Subject: light-show quadcopter that also carries fireworks

We supply drone fleets to display companies. They now want each aircraft to fire close-proximity effects as well as glow. Please design a light-show quadcopter with a light globe and racks for bought firework effects. We expect to build 2,000 a year, in fleets of 200. It is a middle-priced product: buyers compare fleet prices, but a failed flight costs them the show.

Each aircraft carries six tube effects, 25 mm across, 120 mm long and 45 g each. Three fire out to each side at about 40 degrees above level, adjustable on site by at least 5 degrees either way. Two fountains, 34 by 110 mm and 78 g each, spray down and to the rear. The approved 5 V firing unit measures 26 by 32 by 12 mm, with two screws 32.4 mm apart. Payload including mounts is 0.6 kg, take-off mass must stay under 2 kg, and we need 15 minutes in the air.

With rotors turning it must fit a 550 mm square on the launch grid, and stand no taller than 300 mm when loaded. Unloaded, but with its propellers on, it travels in a 350 mm square compartment.

The light is one pixel in any colour, seen from the sides and from below. Each aircraft must hold its place to a few centimetres. Shows run on summer evenings of up to 40 °C, with dew, smoke and sparks, and landings are on tarmac. Plastics that hold effects or enclose the battery should meet UL 94 V-0. Crews change the battery and the light by hand, without tools.

We are a plastics and electronics shop. We cannot lay up carbon fibre, we have no machining centre, and assembly is by hand.

**Design reasoning**

**What has to be lifted**

The effects weigh 6 × 45 + 2 × 78 = 426 g, which leaves 174 g of the payload for mounts and firing unit. I budget 1.6 kg at take-off, so each rotor carries 3.9 N in hover. The other governing case is a hard landing, because a light under the hull hangs close to the ground.

**Rotors that fit the grid and the case**

The motors stand on a 253 mm square and swing 237 mm rotors. That leaves 16 mm between discs and makes the aircraft 490 mm wide. Rotors of 200 mm would shrink it, but ideal hover power rises as diameter falls, by about 18% here. Rotors of 254 mm would touch at this spacing.

Fixed blades, even set on the diagonals, would need a compartment of at least 420 mm, so the blades fold. With both blades of each rotor laid toward the next motor, the width is about 305 mm. They are moulded in PA6-GF30 and turn on 5 mm shoulder screws. A wave washer gives about 4 N mm of friction, so they don't swing under their own weight. At peak speed I estimate a pull of about 190 N on each eye. Over (13 − 5.2) × 2.6 = 20 mm² that is under 10 MPa. The hole's edge, crossed by a weld line, sees about three times that, so it needs an overspeed and fatigue test. The hub is a laser-cut 3 mm plate of 6061-T6, drilled and tapped in a jig.

Hover needs about 0.065 N m at 6,200 rpm. A bought 920 rpm/V motor gives 0.0104 N m per ampere, so it draws about 6.3 A. At full thrust, an expected 7.4 N at 8,500 rpm, it draws about 11.6 A against a rating of 15 A, and the four rotors lift 1.9 times the weight. The drive is direct, and in the motor a circlip passes the thrust to the lower of its two bearings.

**Four arms in one piece**

The globe clears the ground by 10 mm. I estimate 7.5 N/mm at each arm's end, so using up that gap puts 75 N on each leg. Separate arms would bring 75 N × 151 mm = 11.3 N m into the body at each root. Across screws 20 mm apart that is about 570 N in thin plastic. Carbon tubes would be stiffer, but each needs a clamp at both ends.

I mould all four arms as one open channel cross in PA6-GF30 and weld one lid over it. Opposite arms then carry each other's bending, and four screws hold the body. At the root holes the box has a section modulus of about 260 mm³, so the landing moment gives roughly 44 MPa. At the edge of the screw hole it is about 2.5 times that, or 110 MPa, which is all that moist PA6-GF30 bears, so the floor must thicken there. Gating in the middle lays the fibres along the arms. The legs are hollow PA6 mouldings with pressed EPDM feet.

**A hull round a battery drawer**

The antenna needs the top and the light needs the underside, so a strapped-on battery would block one of them. The pack slides into a tunnel from the rear instead. A long side core forms the tunnel and leaves through its mouth. An inward lip for the latches would trap that core, so the lip is a separate bezel, welded on. Body, bezel, cover and belly are PC-ABS V0.

Four 5 Ah cells in series give 14.8 V and 74 Wh. Their case, face, gauge lens and key are PC V0. A rib on one side admits the pack one way round only. Two catches of V-0 PBT lock it, each released by about 7 N. The plug floats 0.5 mm each way on its screws, so the rails carry the pack and the contacts don't.

**One bright point underneath**

Lamps along the hull would read as a broken line, and the arms would hide some of them. An 82 mm blown polycarbonate globe reads as one point. Its LED board draws 26 W at most and sheds its heat through a soft pad to a die-cast A380 collar, whose fins stand in the air that the rotors stir. I estimate 2.5 to 4 K/W for that collar, so a thermistor dims lasting full white. At 26 W, even with a third leaving as light, it runs at least 43 K above the air and would burn the crew's hands on a 40 °C evening, so it needs a plastic grip ring, tested for touch temperature and lost cooling. The ring's air gap, and how it keeps fingers off the fins without closing them, have still to be worked out. The light twists 28 degrees onto three unevenly spaced studs, which let it on only with its spring contacts in line.

**Firing above the rotors**

Tubes slung under the arms and aimed 40 degrees upward would fire through the discs. I put them on top, leaning outward, so that they fire over the discs. A saddle bridges the cover with a 0.2 mm gap and passes the load to a bracket on each side. Long M3 screws clamp saddle and bracket to inserts in the body. Their holes leave 0.2 mm of play each way, so the gap over the cover must grow.

Each rack tilts on an M4 screw and locks by radial teeth at 34, 42 or 50 degrees. A friction joint could slip. In the hard landing, 300 N on 1.6 kg is about 19 g, so three tubes push with 25 N at up to 46 mm, or 1.2 N m. At the teeth's mean radius of 12.5 mm that is about 95 N. One and a half turns of the screw free them.

The fountains hang under the brackets, pointing rearward and 25 degrees down. Three ribs and a cable tie grip each one, and a hook behind its base takes the thrust. All these mounts are PA6-GF30 V0, and the ties are V-0 nylon.

**How the pieces are made**

At 2,000 a year, moulds pay for the plastics. Deep pockets get draft, and undercuts become side cores, windows or separate pieces. Flat metal is laser-cut, and pads and films are die-cut. Motors, cells, antennas, connectors and screws are bought.

**Power, boards and leads**

The power board lies under the battery with its four speed controllers. Soft pads take their heat to an aluminium plate on the belly. The flight board rides on silicone dampers under the top cover, with the radio board ahead of it. The RTK antenna stands on a neck in the middle of the cover, though the racks and the firing unit's key rise higher beside it.

Motor leads run inside the arms. Two radio antennas sit in the nose-side legs, and their coaxial leads return the same way. AWG12 leads carry 18 A in hover with the light on. Peaks reach 49 A for seconds through a 35 A fuse and a 40 A plug, so both must be proved. A fuse that opens in flight drops the aircraft, so both need ratings above 49 A, and the battery's switches must match. A plug of that rating may be larger, so its opening in the body has to be worked out with it.

**Assembly and service**

The bezel is welded on and the plug fitted. The arm cross comes as a unit with motors and legs. Power board, flight board and radio follow, then cover, belly and light. Hubs and blades go on next, then brackets, saddle and racks. The crew adds battery and effects on site. With the light twisted off, four screws open the belly. Four more hold the cover, but the saddle must come off first.

**Check against the brief**

- Launch square of 550 mm: met, 490 mm.
- Height of 300 mm: met, about 253 mm with the racks at their steepest.
- Compartment of 350 mm: met, about 305 mm with blades folded.
- Take-off mass under 2 kg: met. The budget is 1.6 kg, though a first estimate of all pieces and wire comes nearer 1.7 kg.
- Payload of 0.6 kg: to be tested. Effects and firing unit take about 450 g, and the mounts must be weighed against the other 150 g.
- Fifteen minutes: missed with the light at full power. Using 85% of 74 Wh gives 63 Wh. At 235 W for flight and 26 W for the light that lasts 14.5 minutes, and extra mass shortens it. With the light off it is 16 minutes at 1.6 kg. At 1.7 kg flight takes 235 × (1.7/1.6)^1.5 = 257 W, a miss even unlit. The pack must exceed (257 + 26) × 0.25 / 0.85 = 83 Wh, by a margin to be worked out for its own added mass. It must grow taller, with 300 − 253 = 47 mm to spare, because a longer hull would reach into the rotors.
- Tube angle: met, 42 degrees with 8 either way.
- Fountains down and to the rear: met, at 25 degrees.
- Firing unit: met, on two posts 32.4 mm apart with a 5 V feed.
- Battery and light changed by hand, without tools: met for the battery, missed for the light until its hot collar has that grip ring and the ring passes its touch test.
- UL 94 V-0: met by grade for mounts, cable ties, body, and the battery's case, face, gauge lens, key and catches. Ordinary polycarbonate, acetal and nylon would miss it. The battery socket's grade must be confirmed, and the wear of the PBT catches must be tested. Each grade must hold V-0 at its thinnest wall, such as 1 mm in the lens and about 0.8 mm at the face's front corners.
- Position to a few centimetres, and the light's colours and visibility: to be tested.
- Light seen from the sides: partly missed. Beside the globe's middle a loaded fountain spans heights of 30 to 68 mm and the globe 10 to 57 mm, so the fountains must move.
- Air at 40 °C, dew, smoke and sparks: to be tested. A gasket closes the top cover's joint, but the belly isn't sealed and the motors are open, so the power board needs a protective coating. Arms, legs, blades, globe and antenna cap aren't V-0, so sparks may call for other grades.
- Middle price: not costed. Parts, moulds and labour need prices.

The weakest spot is the gap under the globe. Four legs at 75 N over 10 mm absorb 1.5 J, which is a loaded drop of only 8 to 9 cm. Longer legs would help, but they add mass and height. Landings on tarmac stay open until longer, springier legs add travel without loading the arms further.

**Hot collar, small fuse, short flight**

The model that follows still has the bare collar, the 35 A fuse and 40 A plug, and the 74 Wh pack. All three hold up its release. So do arm roots, landing travel, the saddle's gap and the fountains' place.

design.py (build123d, millimetres) builds the pieces and their assembly, and ends with product, the parts list, where each made piece names the folder of its shop programs. Part 1 of 3:

FILE: design.py
"""Light-show quadcopter with a light globe and racks for bought firework effects."""
import math

from build123d import *


DRAFT, DEEP_DRAFT = 1, 0.6  # degrees: usual, and on long cores
WALL = 1.5
GRIP = 4.5  # thread of a 2.2 shoulder screw in plastic

# Hull: belly, body and top cover share one plan, which is widest at the shoulder
HALF_W, FRONT_Y, CORNER = 28.5, -54, 3
TAPER_Y, NOSE_Y, NOSE_HALF_W = 52, 84, 10.7  # the nose narrows between the far rotors
BELLY_Z, SEAM_Z, ROOF_Z, SHOULDER_Z, TOP_Z = 69, 91.5, 140.5, 144, 155
TOP_INSET = 10
MOUTH_Y, BULKHEAD_Y = -49, 66.5  # ends of the battery tunnel
COVER_SCREWS = [(x, y) for y in (-46, 46) for x in (-21, 21)]
COVER_SEAT_Z = 148
BELLY_SCREWS = [(-18, -44), (18, -44), (-18, 47), (18, 47)]
BELLY_SEAT_Z = 78
GROMMET_Y, SHAFT_Y = 64, 73  # cable ways through cover and roof
NECK_D, NECK_Z, CAP_D, CAP_Z, CAP_H = 31, 170, 34.6, 166, 27
ANTENNA_SCREW_X = 9

# Arms, legs and rotors, along +x from the middle of the aircraft
MOTOR_R = 179
ARM_ANGLES = (-45, 45, 135, 225)  # near right, far right, far left, near left
ARM_ROWS = [(0, 20, SEAM_Z, 78), (52, 20, SEAM_Z, 78), (154, 16.4, 85.8, 76.2), (162, 17.2, 85.3, 76.1), (169, 20.5, 85, 76)]  # x, width, top, bottom
ARM_ROUND, ARM_WALL, LID_T = 5, 1.8, 1.8
ROOT_R, ROOT_BOSS_D, CROSS_POST_D = 28, 6.4, 4.4
POD_D, POD_TOP, POD_BOTTOM, POD_BORE = 29.6, 85, 76, 25.6
MOTOR_Z, SEAT_T = 82, 2.5
LEAD_R, LEAD_WAY, SILL_Z = 13, (12, 7), 78  # way of the leads through the pod's wall and seat
FORK_PLAY, STEP_DRAFT = 0.3, 5  # at the ends of the lid's fork
MOTOR_D, MOTOR_H, MOTOR_TURN = 27.9, 25, 45
MOTOR_NEAR, MOTOR_FAR = 8, 9.5  # standard motor base: M3 on a 16 x 19 cross
BEARING_ZS = (1.5, 16.5)
LEG_TOP, LEG_D, FOOT_D, FOOT_H, LEG_WALL = 69, 14, 11, 6, 1.4
LAND_X, LAND_LEAN = 3.2, 1.3  # flat inside the leg for the link antenna
HUB_T, HUB_SCREW_Y, PIVOT_X = 3, 6, 10  # standard propeller mount: two M3, 12 apart
ROOT_T, ROOT_W, SHIM_T, SHIM_D, SHOULDER_D, BLADE_LAND = 2.6, 9, 0.3, 8.4, 5, 0.8
EYE_D, EYE_RUN = 13, 8  # the eye round a blade's pivot, and how far out it runs into the neck
WAVE_T, WAVE_FREE, WAVE_FITTED = 0.08, 0.8, 0.5  # presses with 8 N, for 4 N mm of friction at a blade
SHOULDER_L = ROOT_T + 2 * SHIM_T + WAVE_FITTED
BLADE_ROWS = [(11, ROOT_W, 0, ROOT_T, 0), (18, 13, 13, 2.4, 0), (26, 21, 21, 2.2, 0), (37, 25, 21, 2.1, -0.2), (52, 24, 16.5, 1.9, -0.5),
              (70, 20.5, 13, 1.6, -0.9), (88, 16.5, 10.5, 1.4, -1.3), (101, 13, 9.5, 1.2, -1.6), (108.4, 8, 9, 1.1, -1.8)]  # x, chord, angle, thickness, droop
FOLD = 109  # a blade folds until its neck meets a hub screw
ROTORS = [(-1, -70, 55, -48), (1, 80, 80, -88), (-1, 165, -24, 35), (1, -70, 78, -77)]  # hand, hub angle, fold of each blade

# Battery
BATTERY_Z, BATTERY_W, BATTERY_R, CASE_WALL, RAIL_GAP = 116, 45, 3.7, 1.2, 0.3
RAIL_CLOSE = 0.2  # the rails close in by this much toward the plug
KEYING_Z, KEYING_W, KEYING_H = 7.8, 3.2, 3.2  # a rib on one side lets the pack in one way round only
FACE_Y, SPLIT_Y, BATTERY_END_Y, FACE_T = -65, -54.3, 59.5, 1.4
GAUGE_X, GAUGE_ZS = -10, (-4, 2.3, 8.6, 14.9)
STRIP_X, STRIP_W, STRIP_H, KEY_D = 9, 10, 36, 6.6
GAUGE_BOARD_Y, GAUGE_SCREWS = -57, [(-1.5, -14), (-1.5, 14)]
SWITCH_H, KEY_GAP, KEY_TRAVEL, KEY_GUARD, KEY_Y = 2, 0.35, 0.7, 0.9, FACE_Y + 3  # standard KMR2 switch on its solder, which closes within 0.35
CATCH_X, CATCH_TRAVEL, CATCH_H, CATCH_Y, SPRING_Y, SPRING_L = 17.1, 1.7, 10, (-60.4, -49.15), -54.5, 6
CELL_T, CELL_W, CELL_L, CELL_Y, CELL_Z = 9.5, 39, 100, -48.5, 96.4
TAB_X, TAB_W, TAB_T, TAB_L, TAB_SLOT = 13, 8, 0.3, 5.9, (8.6, 0.6)  # the tabs are trimmed after soldering
TABS = [(x, BATTERY_Z - CELL_Z - CELL_T * (k + 0.5)) for k in range(4) for x in (-TAB_X, TAB_X)]  # on the battery board
SPRING_D, SPRING_WIRE, SHIELD_T, FOAM_T, GAUGE_LEAD_X = 3.8, 0.45, 0.5, 1.6, 14.5
SHIELD_EDGE = [(21, -20.5), (21, 17), (9, 17), (9, 20.5), (-21, 20.5), (-21, -20.5)]
SPACER_T, SPACER_H, PACK_T, SOCKET_L = 1, 2.8, 1.6, 5.8
PACK_BOARD_Y = CELL_Y + CELL_L + SPACER_H
PLUG_Y, PLUG_Z, PLUG_SCREW_X, BLADE_XS = 63.5, 122, 11.5, (-4.5, -1.5, 1.5, 4.5)
PLUG_L, PLUG_FLANGE, PLUG_SHOULDER, PLUG_FLOAT = 3.5, 1.5, (2.8, 1.7), 0.5  # the plug floats on its screws, so that the rails alone carry the pack
DATA_SHORT = 1  # the plug's data blades meet after its power blades

# Boards
BOARD_HOLE, DAMPER_HOLE = 2.4, 4
POWER_Z, POWER_T = 74, 1.6
POWER_SCREWS = [(-8, -44), (8, -44), (-8, 47), (8, 47)]
POWER_EDGE = [(12.5, -48), (12.5, -38.5), (22.5, -38.5), (22.5, 41.5), (12.5, 41.5), (12.5, 52.5), (19, 52.5), (19, 56), (8.5, 75.5)]
FLIGHT_Y, FLIGHT_SIZE, FLIGHT_T, POST_Z, DAMPER_H, DAMPER_SET = -13, (38, 60), 1.2, 144.5, 4.4, 4
FLIGHT_SCREWS = [(x, FLIGHT_Y + y) for y in (-15.25, 15.25) for x in (-15.25, 15.25)]  # standard 30.5 board stack
FLIGHT_Z = POST_Z + (DAMPER_H - FLIGHT_T) / 2
RADIO_Y, RADIO_Z, RADIO_SIZE, THIN_T = 49, 145, (32, 34), 1
RTK_AT, LINK_AT, COAX_H = (-13.5, -20.5), (6.25, 62.25), 1.25  # standard U.FL sockets
RADIO_SCREWS = [(12.5, 35.5), (-12.5, 62.5)]
PACK_SIZE, GAUGE_SIZE = (38.5, 38.5), (27, 37)
LED_D, LED_T, RING_T, LED_PAD_D, LED_PAD_HOLE, LED_GAP = 51, 1.2, 1.5, 37, (7, 12, 2), 0.4
PHASE_XS, PHASE_Y, PHASE_PITCH, BRIDGE_Y, INLET_Y, INLET_D = (14, 17.2, 20.4), 1.8, 7, 11, 72, 2.7  # wire pads and MOSFET rows of the power board

# Light
LIGHT_Y, GLOBE_R, GLOBE_Z, GLOBE_WALL = -30, 41, 51, 1.2
COLLAR_D, COLLAR_Z, COLLAR_TOP = 64, 57, 68.9
FIN_PITCH, FIN_T = 8, 1.5  # degrees, and mm at the root
GLOBE_NECK_R, BEAD_R, BEAD_Z, GLOBE_TOP = 29, 29.6, 58.2, 59.6
STUD_R, STUD_ANGLES, STUD_D, STUD_H, TWIST = 15, (22, 158, 270), 4.4, 3.3, 28  # bayonet, uneven so that it only goes on with its contacts in line
PLATE_R, PLATE_T, FINGER_ARC, DETENT_R, DETENT_H = 20.6, 3, 44, 0.8, 0.7  # the three detents let go at 0.2 N m
BARB_ANGLES, LED_SCREW_R, SINK_Z, SINK_T, CONTACT_PITCH = (90, 210, 330), 21.5, 60.8, 2, 4
LED_Z = SINK_Z - LED_GAP

# Payload mounts
BEAM_X, BEAM_HALF_W, BEAM_TOP, SHELF_Z, SHELF_T = 64, 11, 107, 88, 2.2
MOUNT_X, MOUNT_Y, MOUNT_Z = 30.7, 5, 99  # inserts in the body's sides
SADDLE_Z, SADDLE_T, WING_T, SKIRT_Z = 155.2, 3.2, 3, 93
SKIRT_X = BEAM_X + WING_T + 0.3
RACK_X, RACK_Z, RACK_ANGLE, RACK_TILT = 53, 141, 42, 8
TUBE_D, TUBE_L, TUBE_Z = 25, 120, -4.2
TUBES = [(-24, 0, 180), (0, 15, 90), (24, 0, 0)]  # x, y and the way that its clip opens
CLIP_Z, CLIP_L, CLIP_WALL, CLIP_GAP = 21, 37, 1.9, 57
SOLE_HALF, SOLE_T, STEM_Y, STEM_HALF, RIB_Y = 33, 3, -11, 10, -16
STEM_T, LUG_T, LUG_W, LUG_DEEP, LUG_TOP, WASHER_T = 3, 3.6, 13.6, 10, 17, 0.8
TOOTH_RS, TOOTH_LIFT, SLACKEN = (9, 16), 1, 540  # radial teeth lock the tilt in steps of RACK_TILT; a turn and a half of the screw frees them
TUBE_GRIP, CAN_GRIP = 0.2, 0.5  # the clips are this much narrower than what they hold
WING_DROP = (SOLE_T - TUBE_Z) * math.cos(math.radians(RACK_TILT)) + SOLE_HALF * math.sin(math.radians(RACK_TILT))
LUG_WINDOW = (17, LUG_DEEP + TOOTH_LIFT + 0.5)
TIE_Z, TIE_W, TIE_T = 14.5, 3.6, 1
CAN_D, CAN_L, CAN_TILT, CAN_AT = 34, 110, 25, (72, -78, 26.5)  # the middle of its mouth
CAN_CLIP_FROM, CAN_CLIP_D, CAN_SCREW_X, CAN_SCREW_YS = 42, 38.5, 59, (-31, -18)
CAN_BASE, WEB_X, WEB_T = CAN_L - CAN_CLIP_FROM, 53.2, 2.8
FLANGE_YS, FLANGE_T, TAIL_FROM, HOOK_T = (-36, -13), 2.4, 10, 2
MODULE_Y, MODULE_SIZE, MODULE_SCREW_X = 40, (26, 32, 12), 16.2
MODULE_Z, KEY_AT = SADDLE_Z + 5, (-7.5, -11)

X, Y, Z = Vector(1, 0, 0), Vector(0, 1, 0), Vector(0, 0, 1)
CUT = Mode.SUBTRACT
STANDING = (Align.CENTER, Align.CENTER, Align.MIN)


def tan(angle):
    return math.tan(math.radians(angle))


def polar(r, angle, x=0, y=0):
    return x + r * math.cos(math.radians(angle)), y + r * math.sin(math.radians(angle))


def level(z):
    return Plane.XY.offset(z)


def across(y):
    """The upright plane at y, with the product's x and z as its axes."""
    return Plane.XZ.offset(-y)


def facing(at, way):
    """The plane at a point, square to a way."""
    return Plane(at, x_dir=Y if abs(way.X) > 0.9 else X, z_dir=way)


def both_sides(points):
    """A closed outline from its right half, which runs upward."""
    return [*points, *((-x, y) for x, y in reversed(points))]


def oblong(w, h, x=0, y=0):
    return [(x + w / 2, y - h / 2), (x + w / 2, y + h / 2), (x - w / 2, y + h / 2), (x - w / 2, y - h / 2)]


def outline(plane, points, r=0):
    """A sketch through the points, with its corners rounded."""
    with BuildSketch(plane) as sketch:
        Polygon(*points, align=None)
        if r:
            fillet(sketch.vertices(), r)
    return sketch.sketch


def skin(*sketches, mode=Mode.ADD):
    """A ruled loft through the sketches."""
    return loft(list(sketches), ruled=True, mode=mode)


def pad(plane, w, h, depth, r=0, draft=DRAFT, mode=Mode.ADD):
    """A block or pocket that stands on the plane and narrows by its draft."""
    less = 2 * depth * tan(draft)
    return skin(outline(plane, oblong(w, h), r), outline(plane.offset(depth), oblong(w - less, h - less), r), mode=mode)


def peg(at, way, d, length, draft=DRAFT, mode=Mode.ADD):
    """A round boss or hole that starts at a point and narrows by its draft."""
    plane, end = facing(at, way), d / 2 - length * tan(draft)
    return add(Solid.make_cone(d / 2, end, length, plane) if draft else Solid.make_cylinder(d / 2, length, plane), mode=mode)


def bore(at, way, d, length):
    return peg(at, way, d, length, 0, CUT)


def turned(points, x=0, y=0, mode=Mode.ADD):
    """A profile of (radius, z) revolved about an upright axis."""
    return revolve(outline(Plane((x, y, 0), x_dir=X, z_dir=-Y), points), Axis((x, y, 0), Z), mode=mode)


# ---------------------------------------------------------------- hull

def lean(z):
    """How far the body's wall stands inside the shoulder at a height."""
    return (SHOULDER_Z - z) * tan(DRAFT)


def plan_side(inset, corner=CORNER):
    """The right half of the hull's plan, set in from the shoulder."""
    slant = math.degrees(math.atan2(HALF_W - NOSE_HALF_W, NOSE_Y - TAPER_Y))
    w, front = HALF_W - inset, FRONT_Y + inset
    return [(w - corner, front), (w, front + corner), (w, TAPER_Y - inset * tan(slant / 2)), (NOSE_HALF_W - inset * tan(45 - slant / 2), NOSE_Y - inset)]


def plan(z, inset, corner=CORNER):
    return outline(level(z), both_sides(plan_side(inset, corner)), 2)


def nose_half_w(y, inset):
    (x0, y0), (x1, y1) = plan_side(inset)[2:]
    return x0 + (x1 - x0) * (y - y0) / (y1 - y0)


def tunnel(y, more=0):
    """The section of the battery tunnel."""
    less = (y - MOUTH_Y) * tan(DEEP_DRAFT) - more
    half = BATTERY_W / 2 + 2 * RAIL_GAP - less
    side = [(min(HALF_W - lean(z) - 1.4 - less, nose_half_w(y, lean(z) + WALL - more)), z) for z in (BATTERY_Z - half, BATTERY_Z + half)]
    return outline(across(y), both_sides(side), 1)


def tunnel_room(mode):
    skin(tunnel(MOUTH_Y), tunnel(TAPER_Y + 1.2), tunnel(BULKHEAD_Y), mode=mode)


def shaft(z, more=0):
    """The section of the cable shaft in the nose."""
    less = (z - SEAM_Z) * tan(DEEP_DRAFT) + 1.4 - more
    inset, y = lean(SEAM_Z) + less, BULKHEAD_Y + less
    return outline(level(z), both_sides([(nose_half_w(y, inset), y), plan_side(inset)[-1]]), 1.5)


def plug_holes(mode):
    pad(facing((0, BULKHEAD_Y, PLUG_Z), Y), 15.4, 8.4, 2.2, 1, mode=mode)
    for x in (-PLUG_SCREW_X, PLUG_SCREW_X):
        peg((x, PLUG_Y, PLUG_Z), Y, 1.8, 6, 0, mode)


def make_body():
    """The battery tunnel, with bosses for arms and power board below and for the avionics above."""
    guide = BATTERY_W / 2 + RAIL_GAP
    with BuildPart() as body:
        skin(plan(SEAM_Z, lean(SEAM_Z)), plan(SHOULDER_Z, 0))
        split(bisect_by=across(MOUTH_Y), keep=Keep.BOTTOM)
        skin(plan(ROOF_Z, WALL + 0.1), plan(SHOULDER_Z, WALL), mode=CUT)
        tunnel_room(CUT)
        skin(shaft(SEAM_Z), shaft(ROOF_Z - WALL), mode=CUT)
        pad(facing((0, SHAFT_Y, ROOF_Z), -Z), 18, 8, WALL, 2, mode=CUT)
        # rails
        grow = (TAPER_Y - MOUTH_Y) * tan(DEEP_DRAFT)
        for a in (-1, 1):
            for b in (-1, 1):
                rows = ((MOUTH_Y + 1, 4, 0, 0), (TAPER_Y + 1, 5.2, grow, RAIL_CLOSE), (TAPER_Y + 9, 0.8, grow + 0.1, RAIL_CLOSE))
                skin(*(outline(across(y), oblong(w, 1 + 2 * g, a * (guide - g - close + w / 2), BATTERY_Z + b * 11)) for y, w, g, close in rows))
                skin(*(outline(across(y), oblong(2 + 2 * g, 0.8 + g, a * 10, BATTERY_Z + b * (guide + 0.4 - g / 2))) for y, g in ((MOUTH_Y + 1, 0), (BULKHEAD_Y + 0.5, grow + 0.17 + RAIL_CLOSE))))
        # battery plug and end stops
        for x in (-PLUG_SCREW_X, PLUG_SCREW_X):
            peg((x, BULKHEAD_Y, PLUG_Z), -Y, 6, BULKHEAD_Y - PLUG_Y)
            pad(facing((x, BULKHEAD_Y, BATTERY_Z - 6), -Y), 1.6, 14, BULKHEAD_Y - BATTERY_END_Y)
        plug_holes(CUT)
        # bosses for arms, power board and belly
        root_z = ARM_ROWS[0][3] + ARM_WALL
        for x, y in (polar(ROOT_R, angle) for angle in ARM_ANGLES):
            peg((x, y, SEAM_Z), -Z, ROOT_BOSS_D, SEAM_Z - root_z)
            peg((x, y, root_z), Z, 2.45, SEAM_Z - root_z, DEEP_DRAFT, CUT)
        for places, z in ((POWER_SCREWS, POWER_Z + POWER_T), (BELLY_SCREWS, BELLY_SEAT_Z + WALL)):
            for x, y in places:
                peg((x, y, SEAM_Z), -Z, 5, SEAM_Z - z)
                peg((x, y, z), Z, 1.85, 7.2, DEEP_DRAFT, CUT)
        # bosses for cover, flight board and radio
        for places, z, depth in ((COVER_SCREWS, COVER_SEAT_Z - WALL, 6), (FLIGHT_SCREWS, POST_Z, 4.9), (RADIO_SCREWS, RADIO_Z, 5.9)):
            for x, y in places:
                peg((x, y, ROOF_Z), Z, 5.2, z - ROOF_Z)
                bore((x, y, z), -Z, 1.8, depth)
        # seats of the payload inserts
        for side in (-1, 1):
            for y in (-MOUNT_Y, MOUNT_Y):
                peg((side * (MOUNT_X - 3.5), y, MOUNT_Z), X * side, 7.8, 3.5)
                bore((side * MOUNT_X, y, MOUNT_Z), X * -side, 4, 5.5)
    return body.part


def bezel_ring(y, inset_x, inset_z):
    return outline(across(y), both_sides([(HALF_W - lean(SEAM_Z) - inset_x, SEAM_Z + inset_z), (HALF_W - inset_x, SHOULDER_Z - inset_z)]))


def keying_notch(mode):
    pad(facing((BATTERY_W / 2, FRONT_Y + CORNER, BATTERY_Z + KEYING_Z), -Y), 2 * (KEYING_H + 0.4), KEYING_W + 1.2, CORNER, mode=mode)


def make_bezel():
    """The frame round the tunnel's mouth; the battery's catches hook behind it."""
    with BuildPart() as bezel:
        skin(bezel_ring(FRONT_Y, CORNER, 0.09), bezel_ring(FRONT_Y + CORNER, 0.04, 0.04), bezel_ring(MOUTH_Y, 0, 0))
        skin(bezel_ring(FRONT_Y + WALL, 3.3, 1.45), bezel_ring(FRONT_Y + 3.4, 1.45, 1.42), bezel_ring(MOUTH_Y, 1.4, 1.39), mode=CUT)
        # the top rim is set down to the roof's level, for the cover's lip and gasket
        pad(facing((0, FRONT_Y + WALL, ROOF_Z - 0.7), Y), 2 * HALF_W - 6, 1.4, MOUTH_Y - FRONT_Y - WALL)
        extrude(outline(level(ROOF_Z), both_sides([*plan_side(WALL, 2.2)[:2], (HALF_W - WALL, MOUTH_Y)])), 4, mode=CUT)
        opening = BATTERY_W + 2 * RAIL_GAP
        skin(*(outline(across(y), oblong(opening + lead, opening + lead, 0, BATTERY_Z), BATTERY_R) for y, lead in ((FRONT_Y, 0.8), (FRONT_Y + 0.4, 0), (FRONT_Y + WALL, 0))), mode=CUT)
        keying_notch(CUT)
        for side in (-1, 1):
            for z in (BATTERY_Z - 17, BATTERY_Z + 17):  # tongues that locate it
                pad(facing((side * (HALF_W - lean(z) - 2.25), FRONT_Y + 2, z), Y), 1.5, 5, 5.5)
    return bezel.part


def cover_room(more=0):
    return plan(ROOF_Z + WALL - more, 2.8 - more, 2.2), plan(SHOULDER_Z + 2.2, 2.9 - more, 2.2), plan(TOP_Z - WALL + more, TOP_INSET + 0.6, 2.8)


def make_top_cover():
    with BuildPart() as cover:
        skin(plan(SHOULDER_Z, 0), plan(SHOULDER_Z + 1.5, 0.05), plan(TOP_Z - 0.5, TOP_INSET - 0.9, 3.5), plan(TOP_Z, TOP_INSET + 0.4, 3.5))
        skin(plan(ROOF_Z + WALL, 1.8, 2.2), plan(SHOULDER_Z, 1.7, 2.2))  # lip
        skin(*cover_room(), mode=CUT)
        r = NECK_D / 2
        turned([(0, TOP_Z), (r + 1.2, TOP_Z), (r + 0.2, TOP_Z + 1), (r, NECK_Z - 0.5), (r - 0.5, NECK_Z), (0, NECK_Z)])
        peg((0, 0, TOP_Z - WALL), Z, NECK_D - 2.6, NECK_Z - TOP_Z, mode=CUT)
        bore((0, 0, NECK_Z), -Z, 8, WALL)
        for x in (-ANTENNA_SCREW_X, ANTENNA_SCREW_X):
            bore((x, 0, NECK_Z), -Z, 2.8, WALL)
        bore((0, GROMMET_Y, TOP_Z), -Z, 8, WALL)
        for x, y in COVER_SCREWS:
            well = peg((x, y, COVER_SEAT_Z - WALL), Z, 7.2, 8, -DRAFT, Mode.PRIVATE)
            add(well & skin(*cover_room(0.6), mode=Mode.PRIVATE))
            peg((x, y, COVER_SEAT_Z), Z, 4.8, 8, -DRAFT, CUT)
            bore((x, y, COVER_SEAT_Z), -Z, 2.5, WALL)
    return cover.part


def make_cover_gasket():  # squeezed to 1.5 when the cover sits on its bosses
    with BuildPart() as gasket:
        extrude(plan(ROOF_Z, 1.7, 2.2), 1.9)
        extrude(plan(ROOF_Z, 2.9, 2.2), 1.9, mode=CUT)
    return gasket.part


def belly_room(more=0):
    return plan(BELLY_Z + WALL - more, 7.2 - more, 2.4), plan(BELLY_Z + 3.8, 5.4 - more, 2.2), plan(SEAM_Z + more, lean(SEAM_Z) + WALL - more, 2.2)


def arm_notch(angle, more=0, mode=CUT):
    """The way of an arm's root through the belly's wall."""
    _, w, top, bottom = ARM_ROWS[0]
    return extrude(Rot(0, 0, angle) * channel(21, w + 0.4 + 2 * more, top + more, bottom - 0.2 - more, ARM_ROUND + 0.2), 31, mode=mode)


def make_belly():
    with BuildPart() as belly:
        skin(plan(BELLY_Z, 6.8), plan(BELLY_Z + 1, 5.1), plan(BELLY_Z + 3.5, 3.9), plan(SEAM_Z, lean(SEAM_Z)))
        skin(*belly_room(), mode=CUT)
        for angle in ARM_ANGLES:
            arm_notch(angle)
        for x, y in BELLY_SCREWS:
            peg((x, y, BELLY_Z + 1), Z, 7.8, BELLY_SEAT_Z + WALL - BELLY_Z - 1)
            peg((x, y, BELLY_Z), Z, 5.2, BELLY_SEAT_Z - BELLY_Z, mode=CUT)
            bore((x, y, BELLY_SEAT_Z), Z, 2.5, WALL)
        for x, y in (polar(STUD_R, angle, 0, LIGHT_Y) for angle in STUD_ANGLES):  # bosses for the bayonet studs
            peg((x, y, BELLY_Z + WALL), Z, 4.8, GRIP - WALL)
            bore((x, y, BELLY_Z), Z, 1.8, GRIP)
        pad(facing((0, LIGHT_Y, BELLY_Z), Z), 4.8, 12.8, WALL, 0.5, mode=CUT)  # spring contacts
        for k in range(-3, 4):  # vents under the heat plate
            pad(facing((4.5 * k, 10, BELLY_Z), Z), 2.4, 13, WALL, 1, mode=CUT)
    return belly.part


def make_antenna_cap():
    with BuildPart() as cap:
        peg((0, 0, 0), Z, CAP_D, CAP_H, DEEP_DRAFT)
        fillet(cap.edges().sort_by(Axis.Z)[-1], 2)
        peg((0, 0, 0), Z, NECK_D + 0.25, CAP_H - 1.7, DEEP_DRAFT, CUT)
        for angle in (0, 120, 240):  # ribs that stop on the neck
            pad(Plane((*polar(NECK_D / 2 - 0.6, angle), CAP_H - 1.2), x_dir=polar(1, angle), z_dir=-Z), 2.4, 1.5, CAP_H - 1.2 - (NECK_Z - CAP_Z), draft=DEEP_DRAFT)
    return cap.part


def make_ground_plane():
    with BuildPart() as disc:
        with BuildSketch():
            Circle(13.5)
            Circle(4, mode=CUT)
            with GridLocations(2 * ANTENNA_SCREW_X, 0, 2, 1):
                Circle(1.4, mode=CUT)
        extrude(amount=0.5)
    return disc.part


def make_heat_plate():
    with BuildPart() as plate:
        with BuildSketch():
            RectangleRounded(41, 39, 3)
        extrude(amount=1)
    return plate.part


def make_thermal_pad():  # squeezed to 1.6 between the MOSFETs and the heat plate
    with BuildPart() as sheet:
        with BuildSketch():
            RectangleRounded(41, 8, 1)
        extrude(amount=2)
    return sheet.part


# ---------------------------------------------------------------- arms and legs

def channel(x, w, top, bottom, r):
    """An arm's section: a U with drafted sides."""
    with BuildSketch(Plane.YZ.offset(x)) as sketch:
        Polygon(*both_sides([(w / 2 - (top - bottom) * tan(2), bottom), (w / 2, top)]), align=None)
        fillet(sketch.vertices().group_by(Axis.Y)[0], r)
    return sketch.sketch


def arm_room(wall):
    """The channel for the leads; its floor is thicker where the arms cross"""
    _, w, top, bottom = ARM_ROWS[0]
    rows = [(0, w, top, bottom + 1.2), (ROOT_R - 10, w, top, bottom + 1.2), (ROOT_R - 5, w, top, bottom), *ARM_ROWS[1:]]
    return [channel(x, w - 2 * wall, top + 0.5, bottom + wall, ARM_ROUND - wall) for x, w, top, bottom in rows]


def crossed(quarter):
    """Four copies of what lies along +x, mitred where they meet."""
    for side in (-1, 1):
        quarter = quarter.split(Plane((0, 0, 0), z_dir=(1, side, 0)))
    for angle in ARM_ANGLES:
        add(quarter.rotate(Axis.Z, angle))


def lead_notches(mode):
    """The motor leads leave between the arms at both sides, the antenna leads toward the nose"""
    _, w, top, bottom = ARM_ROWS[0]
    fork = math.hypot(w / 2, w / 2)
    for side in (-1, 1):
        pad(facing((side * (fork + 3), 0, top), -Z), 13, 12, top - bottom, 2, 6, mode)
    pad(facing((0, fork + 1, top), -Z), 7, 12, LID_T + 4, 1, mode=mode)


SHORT_SCREWS = [polar(MOTOR_NEAR, MOTOR_TURN + a) for a in (0, 180)]
LEG_SCREWS = [polar(MOTOR_FAR, MOTOR_TURN + a) for a in (90, 270)]


def lid_seam(end, draft):
    """The line of the lid's welding face along an arm, which steps up to the pod's rim at its end."""
    return [*((x, top - LID_T) for x, _, top, _ in ARM_ROWS), (end, POD_TOP - LID_T), (end + LID_T * tan(draft), POD_TOP)]


def over_seam(end, draft):
    return extrude(outline(across(0), [*lid_seam(end, draft), (end, SEAM_Z), (0, SEAM_Z)]), POD_D, both=True, mode=Mode.PRIVATE)


def motor_well():
    peg((MOTOR_R, 0, POD_TOP + 1), -Z, POD_BORE + 1.1, POD_TOP + 1 - MOTOR_Z, 3, CUT)


def make_arm_cross():
    """The four arms in one piece, so that opposite arms bear each other's bending; each is a channel with a motor pod at its end."""
    _, _, root_top, root_bottom = ARM_ROWS[0]
    with BuildPart() as arm:
        skin(*(channel(x, w, top - LID_T, bottom, ARM_ROUND) for x, w, top, bottom in ARM_ROWS))
        skin(*arm_room(ARM_WALL), mode=CUT)
        add(peg((MOTOR_R, 0, POD_TOP), -Z, POD_D, POD_TOP - POD_BOTTOM, 3, Mode.PRIVATE) - over_seam(MOTOR_R, STEP_DRAFT))
        pad(facing((MOTOR_R + 11, 0, POD_TOP), -Z), 12.4, 19, 4.2, 5, 8)  # bumper
        motor_well()
        peg((MOTOR_R, 0, POD_BOTTOM - 1), Z, POD_BORE, MOTOR_Z - SEAT_T - POD_BOTTOM + 1, mode=CUT)
        pad(facing((MOTOR_R - LEAD_R, 0, POD_TOP), -Z), *LEAD_WAY, POD_TOP - SILL_Z, 3, mode=CUT)
        bore((MOTOR_R, 0, MOTOR_Z), -Z, 7, SEAT_T)  # frees the shaft and drains the pod
        for x, y in SHORT_SCREWS + LEG_SCREWS:
            bore((MOTOR_R + x, y, MOTOR_Z), -Z, 3.3, SEAT_T)
        bore((ROOT_R, 0, root_bottom), Z, 3.2, ARM_WALL)
    with BuildPart() as cross:
        crossed(arm.part)
        peg((0, 0, root_bottom + 2), Z, CROSS_POST_D, root_top - LID_T - root_bottom - 2)  # feeds the floor in the mould, and ties it to the lid
        lead_notches(CUT)
    return cross.part


def make_arm_lid():
    """Welded on along both rims, it closes the arms to box beams; a fork at each end carries the box on to the pod's rim"""
    with BuildPart() as strip:
        skin(*(outline(Plane.YZ.offset(x), both_sides([(w / 2, top - LID_T), (w / 2 - 0.1, top - 0.6), (w / 2 - 1.6, top)])) for x, w, top, _ in ARM_ROWS))
        add(peg((MOTOR_R, 0, POD_TOP - LID_T), Z, POD_D - 2 * LID_T * tan(3), LID_T, mode=Mode.PRIVATE) & over_seam(MOTOR_R - FORK_PLAY, -DRAFT))
        motor_well()
        for side in (-1, 1):  # tongues of the weld's shear joint
            skin(*(outline(Plane.YZ.offset(max(x, ROOT_R + 6)), oblong(1, 1.7, side * (w / 2 - ARM_WALL - 0.65), top - LID_T - 0.35)) for x, w, top, _ in ARM_ROWS[:3]))
        bore((ROOT_R, 0, SEAM_Z), -Z, ROOT_BOSS_D + 0.2, LID_T)
    with BuildPart() as lid:
        crossed(strip.part)
    return lid.part


def make_leg():
    top, foot, pilot, floor = LEG_D / 2, FOOT_D / 2, POD_BORE / 2 - 0.2, LEG_TOP + WALL
    with BuildPart() as leg:
        turned([(foot - LEG_WALL, FOOT_H), (foot, FOOT_H), (top, LEG_TOP), (10.5, LEG_TOP), (12.8, LEG_TOP + 3), (13.9, POD_BOTTOM), (pilot, POD_BOTTOM), (pilot - 0.1, POD_BOTTOM + 1.2),
                (pilot - 1.1, POD_BOTTOM + 1.2), (pilot - 1.3, LEG_TOP + 3.4), (9.7, floor), (top - LEG_WALL, floor)])
        skin(*(outline(level(z), oblong(1.1, w, LAND_X + 0.55 + (z - FOOT_H) * tan(LAND_LEAN))) for z, w in ((FOOT_H, 5.4), (floor, 6.6))))
        for x, y in LEG_SCREWS:
            peg((x, y, POD_BOTTOM), -Z, 6.4, POD_BOTTOM - LEG_TOP, DEEP_DRAFT)
            peg((x, y, LEG_TOP + 1), Z, 6.4, MOTOR_Z - SEAT_T - LEG_TOP - 1, DEEP_DRAFT)
            peg((x, y, LEG_TOP), -Z, 6, 40, -0.7, CUT)
            peg((x, y, LEG_TOP), Z, 3.2, 12, -DEEP_DRAFT, CUT)
    return leg.part


def make_foot():
    r, plug = FOOT_D / 2, FOOT_D / 2 - LEG_WALL + 0.2
    with BuildPart() as foot:
        turned([(0.8, 0), (r - 0.2, 0), (r, FOOT_H), (plug, FOOT_H), (plug + 0.08, FOOT_H + 3.6), (plug + 0.25, FOOT_H + 4), (plug - 0.6, FOOT_H + 6),
                (1.6, FOOT_H + 6), (1.5, 3), (0.8, 2.5)])  # barbed plug and drain
        fillet(foot.edges().group_by(Axis.Z)[0].sort_by(SortBy.LENGTH)[-1], 1.2)
        with Locations((LAND_X + 1.2, 0, FOOT_H)):  # flat for the leg's land
            Box(2, 8, 6, align=STANDING, mode=CUT)
    return foot.part


# ---------------------------------------------------------------- rotors

def make_hub():
    with BuildPart() as hub:
        with BuildSketch() as sketch:
            SlotCenterToCenter(2 * PIVOT_X, 9)
            SlotCenterToCenter(2 * HUB_SCREW_Y, 9, rotation=90)
            fillet(sketch.vertices().sort_by_distance((0, 0, 0))[:4], 1.4)
        extrude(amount=HUB_T)
        with Locations(level(HUB_T)):
            Hole(1.55)
            with GridLocations(2 * PIVOT_X, 0, 2, 1):
                Hole(1.5)
            with GridLocations(0, 2 * HUB_SCREW_Y, 1, 2):
                Hole(1.6)
    return hub.part


def aerofoil(x, chord, angle, thick, droop, hand):
    """A flat-bottomed section; the leading edge lies toward +y on an anticlockwise blade."""
    land = thick if angle == 0 else BLADE_LAND  # blunt edges fill in the mould

    def point(part, height):
        y = chord * (0.5 - part) - 0.15 * (chord - ROOT_W)
        return hand * y, droop + y * tan(angle) - thick / 2 + height

    with BuildSketch(Plane.YZ.offset(x)) as sketch:
        with BuildLine():
            Polyline(point(1, land), point(1, 0), point(0, 0), point(0, land))
            Bezier(point(0, land), point(0.12, land + 1.7 * (thick - land)), point(0.55, land + 0.9 * (thick - land)), point(1, land))
        make_face()
    return sketch.sketch


def blade(hand):
    neck = BLADE_ROWS[0][0]
    flank = math.degrees(math.atan2(ROOT_W / 2, EYE_RUN) + math.acos(EYE_D / 2 / math.hypot(ROOT_W / 2, EYE_RUN)))
    with BuildPart() as part:
        loft([aerofoil(*row, hand) for row in BLADE_ROWS])
        with BuildSketch(level(-ROOT_T / 2)):
            Circle(EYE_D / 2)
            Polygon(polar(EYE_D / 2, -flank), (EYE_RUN, -ROOT_W / 2), (EYE_RUN, ROOT_W / 2), polar(EYE_D / 2, flank), align=None)
            Rectangle(neck, ROOT_W, align=(Align.MIN, Align.CENTER))
            Circle(SHOULDER_D / 2 + 0.1, mode=CUT)
        extrude(amount=ROOT_T)
    return part.part


def make_blade_ccw():
    return blade(1)


def make_blade_cw():
    return blade(-1)


def make_blade_spring():  # a wave washer as it sits, squeezed from WAVE_FREE
    def edge(r):
        wave = (WAVE_FITTED - WAVE_T) / 2
        return Edge.make_spline([(*polar(r, angle), wave + wave * math.cos(math.radians(3 * angle))) for angle in range(0, 360, 10)], periodic=True)

    with BuildPart() as washer:
        extrude(Face.make_surface_from_curves(edge(SHOULDER_D / 2 + 0.1), edge(SHIM_D / 2 - 0.1)), WAVE_T, dir=Z)
    return washer.part


def make_motor_base():
    with BuildPart() as base:
        with BuildSketch():
            Circle(12.8)
            with PolarLocations(12.8, 4, 45):
                Circle(4.35, mode=CUT)
            with Locations((MOTOR_NEAR, 0), (-MOTOR_NEAR, 0), (0, MOTOR_FAR), (0, -MOTOR_FAR)):
                Circle(1.5, mode=CUT)
        extrude(amount=3.5)
        Cylinder(4.8, 20.5, align=STANDING)
        low, high = BEARING_ZS
        turned([(0, 0), (4, 0), (4, low + 4), (3.3, low + 4), (3.3, high), (4, high), (4, 21), (0, 21)], mode=CUT)
    return base.part


def make_motor_stator():  # 22 x 12, twelve wound teeth
    with BuildPart() as stator:
        with Locations((0, 0, 12.5)):
            Cylinder(11, 12)
            Cylinder(10.1, 12, mode=CUT)
            Cylinder(6.3, 12)
            with PolarLocations(8.1, 12):
                Box(4.2, 2.9, 16)
            with PolarLocations(10.5, 12, 15):
                Box(2, 1.2, 12, mode=CUT)
            Cylinder(4.8, 12, mode=CUT)
    return stator.part


def make_motor_bell():
    r = MOTOR_D / 2
    with BuildPart() as bell:
        turned([(0, 0.3), (1.5, 0.3), (1.5, 20.5), (2.2, 20.5), (2.2, 21.3), (8.2, 21.3), (8.6, 22.3), (r - 1, 22.3), (r - 1, 4), (r, 4), (r, MOTOR_H - 1.8), (r - 0.8, MOTOR_H - 1),
                (8.5, MOTOR_H - 1), (8.5, MOTOR_H), (1.5, MOTOR_H), (1.5, MOTOR_H + 2.5), (1.2, MOTOR_H + 2.8), (0, MOTOR_H + 2.8)])
        with Locations((0, 0, 12.5)), PolarLocations(12.2, 14):  # magnets
            Box(1.8, 4, 12)
        with Locations((0, 0, MOTOR_H - 2)), PolarLocations(10.7, 8, 22.5):
            Cylinder(1.7, 3, mode=CUT)
        for y in (-HUB_SCREW_Y, HUB_SCREW_Y):
            bore((0, y, MOTOR_H), -Z, 3, 4)
        turned([(1.15, 0.85), (2, 0.85), (2, BEARING_ZS[0]), (1.15, BEARING_ZS[0])], mode=CUT)
    return bell.part


def ring(inner, outer, height):
    with BuildPart() as part:
        Cylinder(outer / 2, height, align=STANDING)
        Cylinder(inner / 2, height, align=STANDING, mode=CUT)
    return part.part


def make_motor_bearing():  # 3 x 8 x 4, shielded
    return ring(3, 8, 4)


def make_motor_circlip():
    with BuildPart() as clip:
        add(ring(2.3, 6, 0.6))
        with Locations((2, 0, 0)):
            Box(4, 1.9, 2, mode=CUT)
    return clip.part


# ---------------------------------------------------------------- battery, about its own middle line

def pack_section(y, inset=0):
    w = BATTERY_W - 2 * (inset + (y - SPLIT_Y) * tan(DEEP_DRAFT))
    return outline(across(y), oblong(w, w), BATTERY_R - inset)


def catch_windows(mode=CUT):
    front, back = CATCH_Y
    for side in (-1, 1):
        for y in (front - 0.2, back + 0.2):
            pad(facing((side * (BATTERY_W / 2 + 0.2), SPLIT_Y, 0), Y if y > SPLIT_Y else -Y), 5.6, CATCH_H + 0.6, abs(y - SPLIT_Y), mode=mode)


def make_battery_case():
    floor = BATTERY_END_Y - CASE_WALL
    with BuildPart() as case:
        skin(pack_section(SPLIT_Y), pack_section(floor), pack_section(BATTERY_END_Y, 0.7))
        skin(pack_section(SPLIT_Y, CASE_WALL), pack_section(floor, CASE_WALL), mode=CUT)
        catch_windows()
        pad(facing((0, floor, PLUG_Z - BATTERY_Z), Y), 14.3, 7.3, CASE_WALL, 0.5, mode=CUT)
        skin(*(outline(across(y), oblong(KEYING_H + 0.5, w, (BATTERY_W + KEYING_H - 0.5) / 2 - (y - SPLIT_Y) * tan(DEEP_DRAFT), KEYING_Z))
               for y, w in ((SPLIT_Y, KEYING_W), (TAPER_Y - 1, KEYING_W - 2))))
        for x, z in oblong(38.6, 2 * CELL_T):  # seats that hold the battery board against the spacer
            pad(facing((x, floor, z), -Y), 2.8, 1.2, floor - PACK_BOARD_Y - PACK_T)
            pad(facing((z, floor, x), -Y), 1.2, 2.8, floor - PACK_BOARD_Y - PACK_T)
    return case.part


FACE_ROWS = [(FACE_Y, 41.4, 8.5), (FACE_Y + 1.3, 44, 9), (FACE_Y + 4.4, 44.8, 7.5), (SPLIT_Y, BATTERY_W, BATTERY_R)]  # y, width, corner


def face_room(wall):
    return [outline(across(max(y, FACE_Y + wall + 0.2)), oblong(w - 2 * wall, w - 2 * wall), r - wall) for y, w, r in FACE_ROWS[1:]]


def make_battery_face():
    inside, seat = FACE_Y + FACE_T, CATCH_X - CATCH_TRAVEL
    front, back = CATCH_Y
    with BuildPart() as face:
        skin(*(outline(across(y), oblong(w, w), r) for y, w, r in FACE_ROWS))
        skin(*face_room(CASE_WALL), mode=CUT)
        catch_windows()
        for side in (-1, 1):  # each catch runs in a box, whose back seats its spring and stops the cells
            pad(facing((side * (seat - 0.6), inside, 0), Y), 1.4, CATCH_H + 6.8, CELL_Y - SHIELD_T - inside, draft=DEEP_DRAFT)
            pad(facing((side * (seat + 2.5), inside, 0), Y), 6, 1.2, front - 0.1 - inside)
            for z in (-1, 1):
                pad(facing((side * (seat + 2.3), inside, z * (CATCH_H / 2 + 2.8)), Y), 6.4, 1.4, back - inside, draft=DEEP_DRAFT)
                pad(facing((side * 9, inside, z * (BATTERY_W / 2 - CASE_WALL - 0.7)), Y), 4, 1.5, SPLIT_Y + 2 - inside, draft=DEEP_DRAFT)  # tongues that locate it
        for x, z in GAUGE_SCREWS:
            peg((x, inside, z), Y, 4.6, GAUGE_BOARD_Y - THIN_T - inside)
            bore((x, GAUGE_BOARD_Y - THIN_T, z), -Y, 1.8, 5.9)
        for z in GAUGE_ZS:
            pad(facing((GAUGE_X, inside, z), -Y), 6.2, 2.5, FACE_T, 0.6, mode=CUT)
        pad(facing((STRIP_X, inside, 0), -Y), STRIP_W + 0.2, STRIP_H + 0.2, FACE_T, 0.8, mode=CUT)
    return face.part


def make_gauge_lens():
    """Four gauge windows and the status strip round the key, on one plate."""
    inside = FACE_Y + FACE_T
    with BuildPart() as lens:
        pad(facing((0, inside, 0), Y), 28, STRIP_H + 2, 1, 1.5)
        for z in GAUGE_ZS:
            pad(facing((GAUGE_X, inside, z), -Y), 6, 2.3, FACE_T, 0.6)
            pad(facing((GAUGE_X, inside, z), Y), 4.4, 1.8, 4, 0.5)  # light pipe
        pad(facing((STRIP_X, inside, 0), -Y), STRIP_W - 0.1, STRIP_H, FACE_T, 0.8)
        bore((STRIP_X, FACE_Y, 0), Y, KEY_D + 0.4, 3)
        for x, z in GAUGE_SCREWS:
            bore((x, inside, z), Y, 4.9, 1)
    return lens.part


def make_battery_key():
    """Its pin presses the switch home; only under a blow does its skirt land on the board."""
    board_face = KEY_Y - GAUGE_BOARD_Y + THIN_T
    pin, skirt = board_face + SWITCH_H + KEY_GAP, board_face + KEY_GUARD
    with BuildPart() as key:
        turned([(0, pin), (1, pin), (1.1, 1.8), (2.1, 1.8), (2.2, -0.5), (3.3, -0.5), (3.4, skirt), (4.4, skirt), (4.5, -0.5), (4.5, 0.6),
                (KEY_D / 2, 0.6), (KEY_D / 2 - 0.05, 3.3), (KEY_D / 2 - 0.4, 3.6), (0, 3.6)])
    return key.part


def make_battery_catch():
    """Button, groove for the bezel, and a hook with its lead-in."""
    (front, back), wall, flange = CATCH_Y, BATTERY_W / 2, BATTERY_W / 2 - CASE_WALL - 0.1
    with BuildPart() as catch:
        side = [(flange, front), (wall + 1.2, front), (wall + 1.8, front + 1.2), (wall + 1.8, FRONT_Y - 0.4), (wall - 0.1, FRONT_Y - 0.4), (wall - 0.1, FRONT_Y + WALL + 0.3),
                (wall + 1.6, FRONT_Y + WALL + 0.3), (wall + 1.6, FRONT_Y + WALL + 0.7), (wall - 0.1, back), (flange, back)]
        extrude(outline(level(0), side), CATCH_H / 2, both=True)
        pad(facing((flange, (front + back) / 2, 0), -X), back - front, CATCH_H + 4, flange - CATCH_X, 0.6)
        peg((CATCH_X, SPRING_Y, 0), X, SPRING_D + 0.5, SPRING_L - CATCH_TRAVEL, mode=CUT)
        for z in (-1, 1):
            pad(facing((CATCH_X, (front + back) / 2, z * (CATCH_H / 2 - 0.5)), X), back - front - 2.4, 2.4, 2.6, 0.6, mode=CUT)
        pad(facing((CATCH_X, front + 1.9, 0), X), 1.3, 4.6, 3.8, 0.4, mode=CUT)
    return catch.part


def make_catch_spring():
    return ring(SPRING_D - 2 * SPRING_WIRE, SPRING_D, SPRING_L)


def make_cell():
    with BuildPart() as cell:
        extrude(outline(across(0), oblong(CELL_W, CELL_T), 2.5), -CELL_L)
        with Locations((0, CELL_L + TAB_L / 2, 0)), GridLocations(2 * TAB_X, 0, 2, 1):
            Box(TAB_W, TAB_L, TAB_T)
    return cell.part


def tab_funnels():
    for x, y in TABS:
        pad(facing((x, y, SPACER_T), -Z), TAB_W + 1, 1.2, SPACER_T, 0.5, -20, CUT)


def make_cell_spacer():
    """Lies on the ends of the cells and carries the battery board, so that no force goes through the tabs"""
    w, h = PACK_SIZE
    with BuildPart() as spacer:
        pad(level(0), w + 1.4, h + 1.4, SPACER_H, 2.6)
        pad(facing((0, 0, SPACER_H), -Z), 2 * TAB_X - TAB_W - 2.6, h - 1.6, SPACER_H - SPACER_T, 1, mode=CUT)
        for x, y in TABS:
            pad(facing((x, y, SPACER_H), -Z), TAB_W + 3, CELL_T - 2.4, SPACER_H - SPACER_T, 1, mode=CUT)
        tab_funnels()
        pad(facing((GAUGE_LEAD_X + 1, -h / 2, SPACER_H), -Z), 11, 6, SPACER_H, 1, mode=CUT)  # way of the gauge lead
    return spacer.part


def make_cell_shield():  # parts the cells from the catches, whose rear faces run on it
    with BuildPart() as shield:
        extrude(outline(level(0), SHIELD_EDGE, 1.4), SHIELD_T)
    return shield.part


def cell_foam(thickness):  # squeezed by 30%
    with BuildPart() as foam:
        with BuildSketch():
            RectangleRounded(22, 18, 1)
        extrude(amount=thickness)
    return foam.part


def make_cell_pad():
    return cell_foam(FOAM_T)


def make_cell_top_pad():
    return cell_foam(2 * FOAM_T)


def make_battery_socket():
    with BuildPart() as socket:
        pad(facing((0, 0, 0), Y), 14, 7, SOCKET_L, 0.5, 0)
        for x in BLADE_XS:  # slots with funnels
            skin(*(outline(across(y), oblong(1 + more, 4.8 + more, x)) for y, more in ((0.6, 0), (SOCKET_L - 1.2, 0), (SOCKET_L, 1.5))), mode=CUT)
    return socket.part


def make_battery_plug():
    with BuildPart() as plug:
        pad(facing((0, 0, 0), -Y), 30, 8, PLUG_FLANGE, 2, 0)
        pad(facing((0, 0, 0), Y), 14, 7, PLUG_L, 1, 0)
        for x, short in zip(BLADE_XS, (0, DATA_SHORT, DATA_SHORT, 0)):  # blades with pointed tips
            skin(*(outline(across(y), oblong(w, h, x)) for y, w, h in ((short - 6.7, 0.3, 3.6), (short - 5.9, 0.8, 4.6), (-PLUG_FLANGE, 0.8, 4.6))))
        for x in (-PLUG_SCREW_X, PLUG_SCREW_X):
            bore((x, 0, 0), -Y, PLUG_SHOULDER[0] + 2 * PLUG_FLOAT, PLUG_FLANGE)
    return plug.part


# ---------------------------------------------------------------- boards

def board(points, r, thickness, holes=(), d=BOARD_HOLE):
    with BuildPart() as part:
        extrude(outline(level(0), points, r), thickness)
        for x, y in holes:
            bore((x, y, 0), Z, d, thickness)
    return part.part


def make_power_board():
    with BuildPart() as power:
        add(board(both_sides(POWER_EDGE), 1, POWER_T, POWER_SCREWS))
        for x in (BLADE_XS[0], BLADE_XS[3]):
            bore((x, INLET_Y, 0), Z, INLET_D, POWER_T)
    return power.part


def make_flight_board():
    return board(oblong(*FLIGHT_SIZE, 0, FLIGHT_Y), 3, FLIGHT_T, FLIGHT_SCREWS, DAMPER_HOLE)


def make_radio_board():
    return board(oblong(*RADIO_SIZE, 0, RADIO_Y), 2, THIN_T, RADIO_SCREWS)


def make_battery_board():
    with BuildPart() as part:
        add(board(oblong(*PACK_SIZE), 2.5, PACK_T))
        with BuildSketch(), Locations(*TABS):  # the tabs pass through, and are soldered on the open side
            SlotOverall(*TAB_SLOT)
        extrude(amount=PACK_T, mode=CUT)
    return part.part


def make_gauge_board():
    return board(oblong(*GAUGE_SIZE), 2, THIN_T, GAUGE_SCREWS)


LED_SCREWS = [polar(LED_SCREW_R, angle) for angle in BARB_ANGLES]


def make_led_board():
    with BuildPart() as part:
        with BuildSketch():
            Circle(LED_D / 2)
            with Locations(*LED_SCREWS):
                Circle(BOARD_HOLE / 2, mode=CUT)
        extrude(amount=LED_T)
    return part.part


def make_damper():
    low, high = (DAMPER_H - FLIGHT_T) / 2, (DAMPER_H + FLIGHT_T) / 2
    with BuildPart() as damper:
        turned([(1.4, 0), (3, 0), (3, low), (2, low), (2, high), (3, high), (3, DAMPER_H), (1.4, DAMPER_H)])
    return damper.part


# ---------------------------------------------------------------- light, about its own upright axis

def radial(r, angle, z, way=Z):
    """A level plane at a radius, with its x pointing outward."""
    return Plane((*polar(r, angle), z), x_dir=polar(1, angle), z_dir=way)


def barb_window(angle, mode=CUT):
    return pad(radial(COLLAR_D / 2 - 2.4, angle, SINK_Z + SINK_T, -Z), 2.2, 9, SINK_Z + SINK_T - BEAD_Z, draft=2, mode=mode)

def make_bayonet_plate():
    """Three keyholes, each with a detent on a spring finger that closes behind its stud"""
    under, way = COLLAR_TOP - PLATE_T, STUD_D + 0.3
    reach, detent = STUD_D / 2 + DETENT_R, STUD_R + STUD_D / 2 + DETENT_R - DETENT_H
    behind = math.degrees(math.acos((STUD_R ** 2 + detent ** 2 - reach ** 2) / (2 * STUD_R * detent)))
    with BuildPart() as plate:
        with BuildSketch(level(under)):
            Circle(PLATE_R)
            with PolarLocations(LED_SCREW_R - 1.5, 3, BARB_ANGLES[0]):
                SlotCenterToCenter(3, 5.2)
        extrude(amount=PLATE_T)
        with BuildSketch(level(under)):
            for angle in STUD_ANGLES:
                SlotArc(Edge.make_circle(STUD_R, start_angle=angle, end_angle=angle + TWIST), way)
                SlotArc(Edge.make_circle(STUD_R + way / 2 - 0.6, start_angle=angle - FINGER_ARC, end_angle=angle), 1.1)
                with PolarLocations(STUD_R + 4, 1, angle + TWIST):
                    SlotCenterToCenter(8, 7.6)
                with Locations(polar(detent, angle + behind)):
                    Circle(DETENT_R, mode=CUT)
        extrude(amount=PLATE_T, mode=CUT)
        for x, y in LED_SCREWS:
            peg((x, y, under), -Z, 4.8, under - SINK_Z - SINK_T)
            bore((x, y, SINK_Z + SINK_T), Z, 1.8, COLLAR_TOP - SINK_Z - SINK_T)
        bore((0, 0, under), Z, 15, PLATE_T)
    return plate.part


def globe_form(wall, top):
    """The half section of the globe's outside, or of the room inside its wall."""
    r, neck, bead, shoulder = GLOBE_R - wall, GLOBE_NECK_R - wall, BEAD_R - wall, COLLAR_Z - 0.2 - wall
    ease = 0.4 + wall / 2
    with BuildSketch(Plane.XZ) as sketch:
        with BuildLine():
            RadiusArc((0, GLOBE_Z - r), (r, GLOBE_Z), -r)
            edge = RadiusArc((r, GLOBE_Z), (r - shoulder + GLOBE_Z, shoulder), GLOBE_Z - shoulder)
            Polyline(edge @ 1, (neck + ease, shoulder), (neck, shoulder + ease), (neck, BEAD_Z + 0.3 * wall), (bead, BEAD_Z + wall), (bead, top), (0, top), (0, GLOBE_Z - r))
        make_face()
    return sketch.sketch


def make_globe():
    with BuildPart() as globe:
        revolve(globe_form(0, GLOBE_TOP), Axis.Z)
        revolve(globe_form(GLOBE_WALL, GLOBE_TOP), Axis.Z, mode=CUT)
    return globe.part


def make_globe_ring():  # squeezed to 1.2
    return ring(LED_D + 1.5, 2 * BEAD_R, RING_T)


def make_heat_sink():
    """The light's ribbed collar: its fins stand open in the rotors' wash, and its skirt holds the globe."""
    r, deck, root = COLLAR_D / 2, SINK_Z + SINK_T, PLATE_R + 1.2
    with BuildPart() as sink:
        turned([(0, SINK_Z), (r - 1.7, SINK_Z), (r - WALL, COLLAR_Z), (r, COLLAR_Z), (r - 0.2, deck), (0, deck)])
        add([peg((*polar(r - 0.3, BARB_ANGLES[0] + FIN_PITCH * (k + 0.5)), COLLAR_Z), Z, 1.8, 5, 2, Mode.PRIVATE) for k in range(360 // FIN_PITCH)])  # grip ribs
        add([pad(radial((root + r - 0.3) / 2, barb + FIN_PITCH * (k + 0.5), deck), r - 0.3 - root, FIN_T, COLLAR_TOP - 0.3 - deck, 0.4, 1.5, Mode.PRIVATE)
             for barb in BARB_ANGLES for k in range(1, 120 // FIN_PITCH - 1)])
        pad(radial(0, 90 + TWIST / 2, deck, -Z), 2 * CONTACT_PITCH + 4, 5.5, SINK_T, 2, 2, CUT)  # way of the contact pins
        for angle, (x, y) in zip(BARB_ANGLES, LED_SCREWS):  # barbs for the globe under their windows, and lands that set the LED pad's squeeze
            tip = GLOBE_NECK_R + 0.1
            barb = [(r - 1.2, COLLAR_Z), (r - 1.2, BEAD_Z), (tip, BEAD_Z), (tip, BEAD_Z - 0.3), (BEAD_R + 0.2, COLLAR_Z)]
            revolve(Rot(0, 0, angle - 7) * outline(across(0), barb), Axis.Z, 14)
            rib = [(r - 1.2, COLLAR_Z), (r - 1.2, SINK_Z), (BEAD_R, SINK_Z), (BEAD_R + 0.1, BEAD_Z), (r - WALL, COLLAR_Z)]
            revolve(Rot(0, 0, angle + 180 - 3) * outline(across(0), rib), Axis.Z, 6)  # a rib across from each barb keeps the bead over it
            barb_window(angle)
            peg((x, y, SINK_Z), -Z, 5, LED_GAP, 2)
            peg((x, y, deck), -Z, 2.7, SINK_T + LED_GAP, 2, CUT)
    return sink.part


def make_led_pad():  # squeezed by a fifth between the LED board and the heat sink
    with BuildPart() as sheet:
        with BuildSketch():
            Circle(LED_PAD_D / 2)
            RectangleRounded(*LED_PAD_HOLE, mode=CUT)
        extrude(amount=LED_GAP / 0.8)
    return sheet.part


def make_light_contacts():
    with BuildPart() as block:
        pad(facing((0, 0, POWER_Z), -Z), 4, 12, POWER_Z - BELLY_Z - 0.2, 0, 0)
        for k in (-1, 0, 1):
            peg((0, k * CONTACT_PITCH, POWER_Z), -Z, 1.8, POWER_Z - LED_Z - 3, 0)
            peg((0, k * CONTACT_PITCH, POWER_Z), -Z, 1.1, POWER_Z - LED_Z, 0)
    return block.part


# ---------------------------------------------------------------- payload mounts

RACK = Location((RACK_X, 0, RACK_Z), (0, 90 - RACK_ANGLE, 0))  # the right rack: z along its tubes, y its pivot


def wing_z(x, depth=0):
    """The height of the saddle's wing, at a depth under its face."""
    return RACK_Z - (x - RACK_X) / tan(RACK_ANGLE) - (WING_DROP + depth) / math.sin(math.radians(RACK_ANGLE))


def saddle_side(depth, top, bottom=SKIRT_Z):
    """Skirt, wing and deck of the saddle's right half, at a depth under their faces."""
    x = BEAM_X + WING_T - depth
    knee = x - (wing_z(x, depth) - MOUNT_Z) * tan(DRAFT)
    return [(x + (MOUNT_Z - bottom) * tan(DRAFT), bottom), (knee, wing_z(knee, depth)), (knee - (top - wing_z(knee, depth)) * tan(RACK_ANGLE), top)]


def tilt_teeth(count, mode):
    """V teeth with 45 degree flanks, which fan out from the pivot and point into the holder's stem."""
    ease = 0.3 if mode == CUT else 0
    inner, outer = TOOTH_RS[0] - ease, TOOTH_RS[1] + ease
    h = outer * tan(0.4 * RACK_TILT)
    section = outline(level(outer), both_sides([(0.08, STEM_Y - h + 0.08), (h + 0.1, STEM_Y + 0.1)]))
    tooth = extrude(section, outer - inner, dir=Vector(0, h, -outer).normalized(), mode=Mode.PRIVATE)
    add([tooth.rotate(Axis.Y, RACK_TILT * (k - count // 2)) for k in range(count)], mode=mode)


def pivot_lug():
    """A pocketed post with the teeth on its face and a hexagon seat for the nut in its back"""
    def section(depth):
        half = LUG_W / 2 + depth * tan(DRAFT)
        return outline(across(STEM_Y + depth), both_sides([(half, -WING_DROP - 1.5), (half - 1, LUG_TOP + depth * tan(DRAFT))]), 0.8)
    back, pocket = STEM_Y + LUG_DEEP, LUG_DEEP - LUG_T
    with BuildPart() as lug:
        skin(section(0), section(LUG_DEEP))
        tilt_teeth(5, Mode.ADD)
        skin(*(outline(across(y), [polar(r, 30 + 60 * k) for k in range(6)]) for y, r in ((STEM_Y + LUG_T, 4.08), (back, 4.18))), mode=CUT)  # standard M4 nut, 7 across flats
        pad(facing((0, back, 10.6), -Y), 7, 9.6, pocket, 1, mode=CUT)
        pad(facing((0, back, -8.2), -Y), 7, 5, pocket, 1, mode=CUT)
        bore((0, STEM_Y, 0), Y, 4.3, LUG_T)
    return lug.part


def make_saddle():
    """Bridges the top cover without bearing on it, and leads the racks' loads to the side brackets."""
    deck, lug = SADDLE_Z + SADDLE_T, RACK * pivot_lug()
    with BuildPart() as saddle:
        extrude(outline(across(0), both_sides(saddle_side(0, deck))), 13, both=True)
        extrude(outline(across(0), both_sides(saddle_side(WING_T, SADDLE_Z))), 13, both=True, mode=CUT)
        pad(level(SKIRT_Z), 150, -2 * STEM_Y + 2, deck - SKIRT_Z, mode=Mode.INTERSECT)
        with BuildSketch(level(SADDLE_Z)):
            RectangleRounded(44, 56, 7)
            with Locations((0, MODULE_Y - 7)):
                RectangleRounded(39, 48, 4)
            Circle(CAP_D / 2 + 0.4, mode=CUT)
        extrude(amount=SADDLE_T)
        bore((0, 0, SADDLE_Z), Z, CAP_D + 0.8, SADDLE_T)
        for side, turn in ((1, 0), (-1, 180)):
            add(lug, rotation=(0, 0, turn))
            peg((side * MODULE_SCREW_X, MODULE_Y, deck), Z, 5.2, MODULE_Z - deck)
            bore((side * MODULE_SCREW_X, MODULE_Y, SADDLE_Z), Z, 1.9, 6)
            for y in (-MOUNT_Y, MOUNT_Y):
                peg((side * (SKIRT_X - 1), y, MOUNT_Z), X * side, 7.6, 1, 0)
                bore((side * SKIRT_X, y, MOUNT_Z), X * -side, 3.4, 5)
    return saddle.part
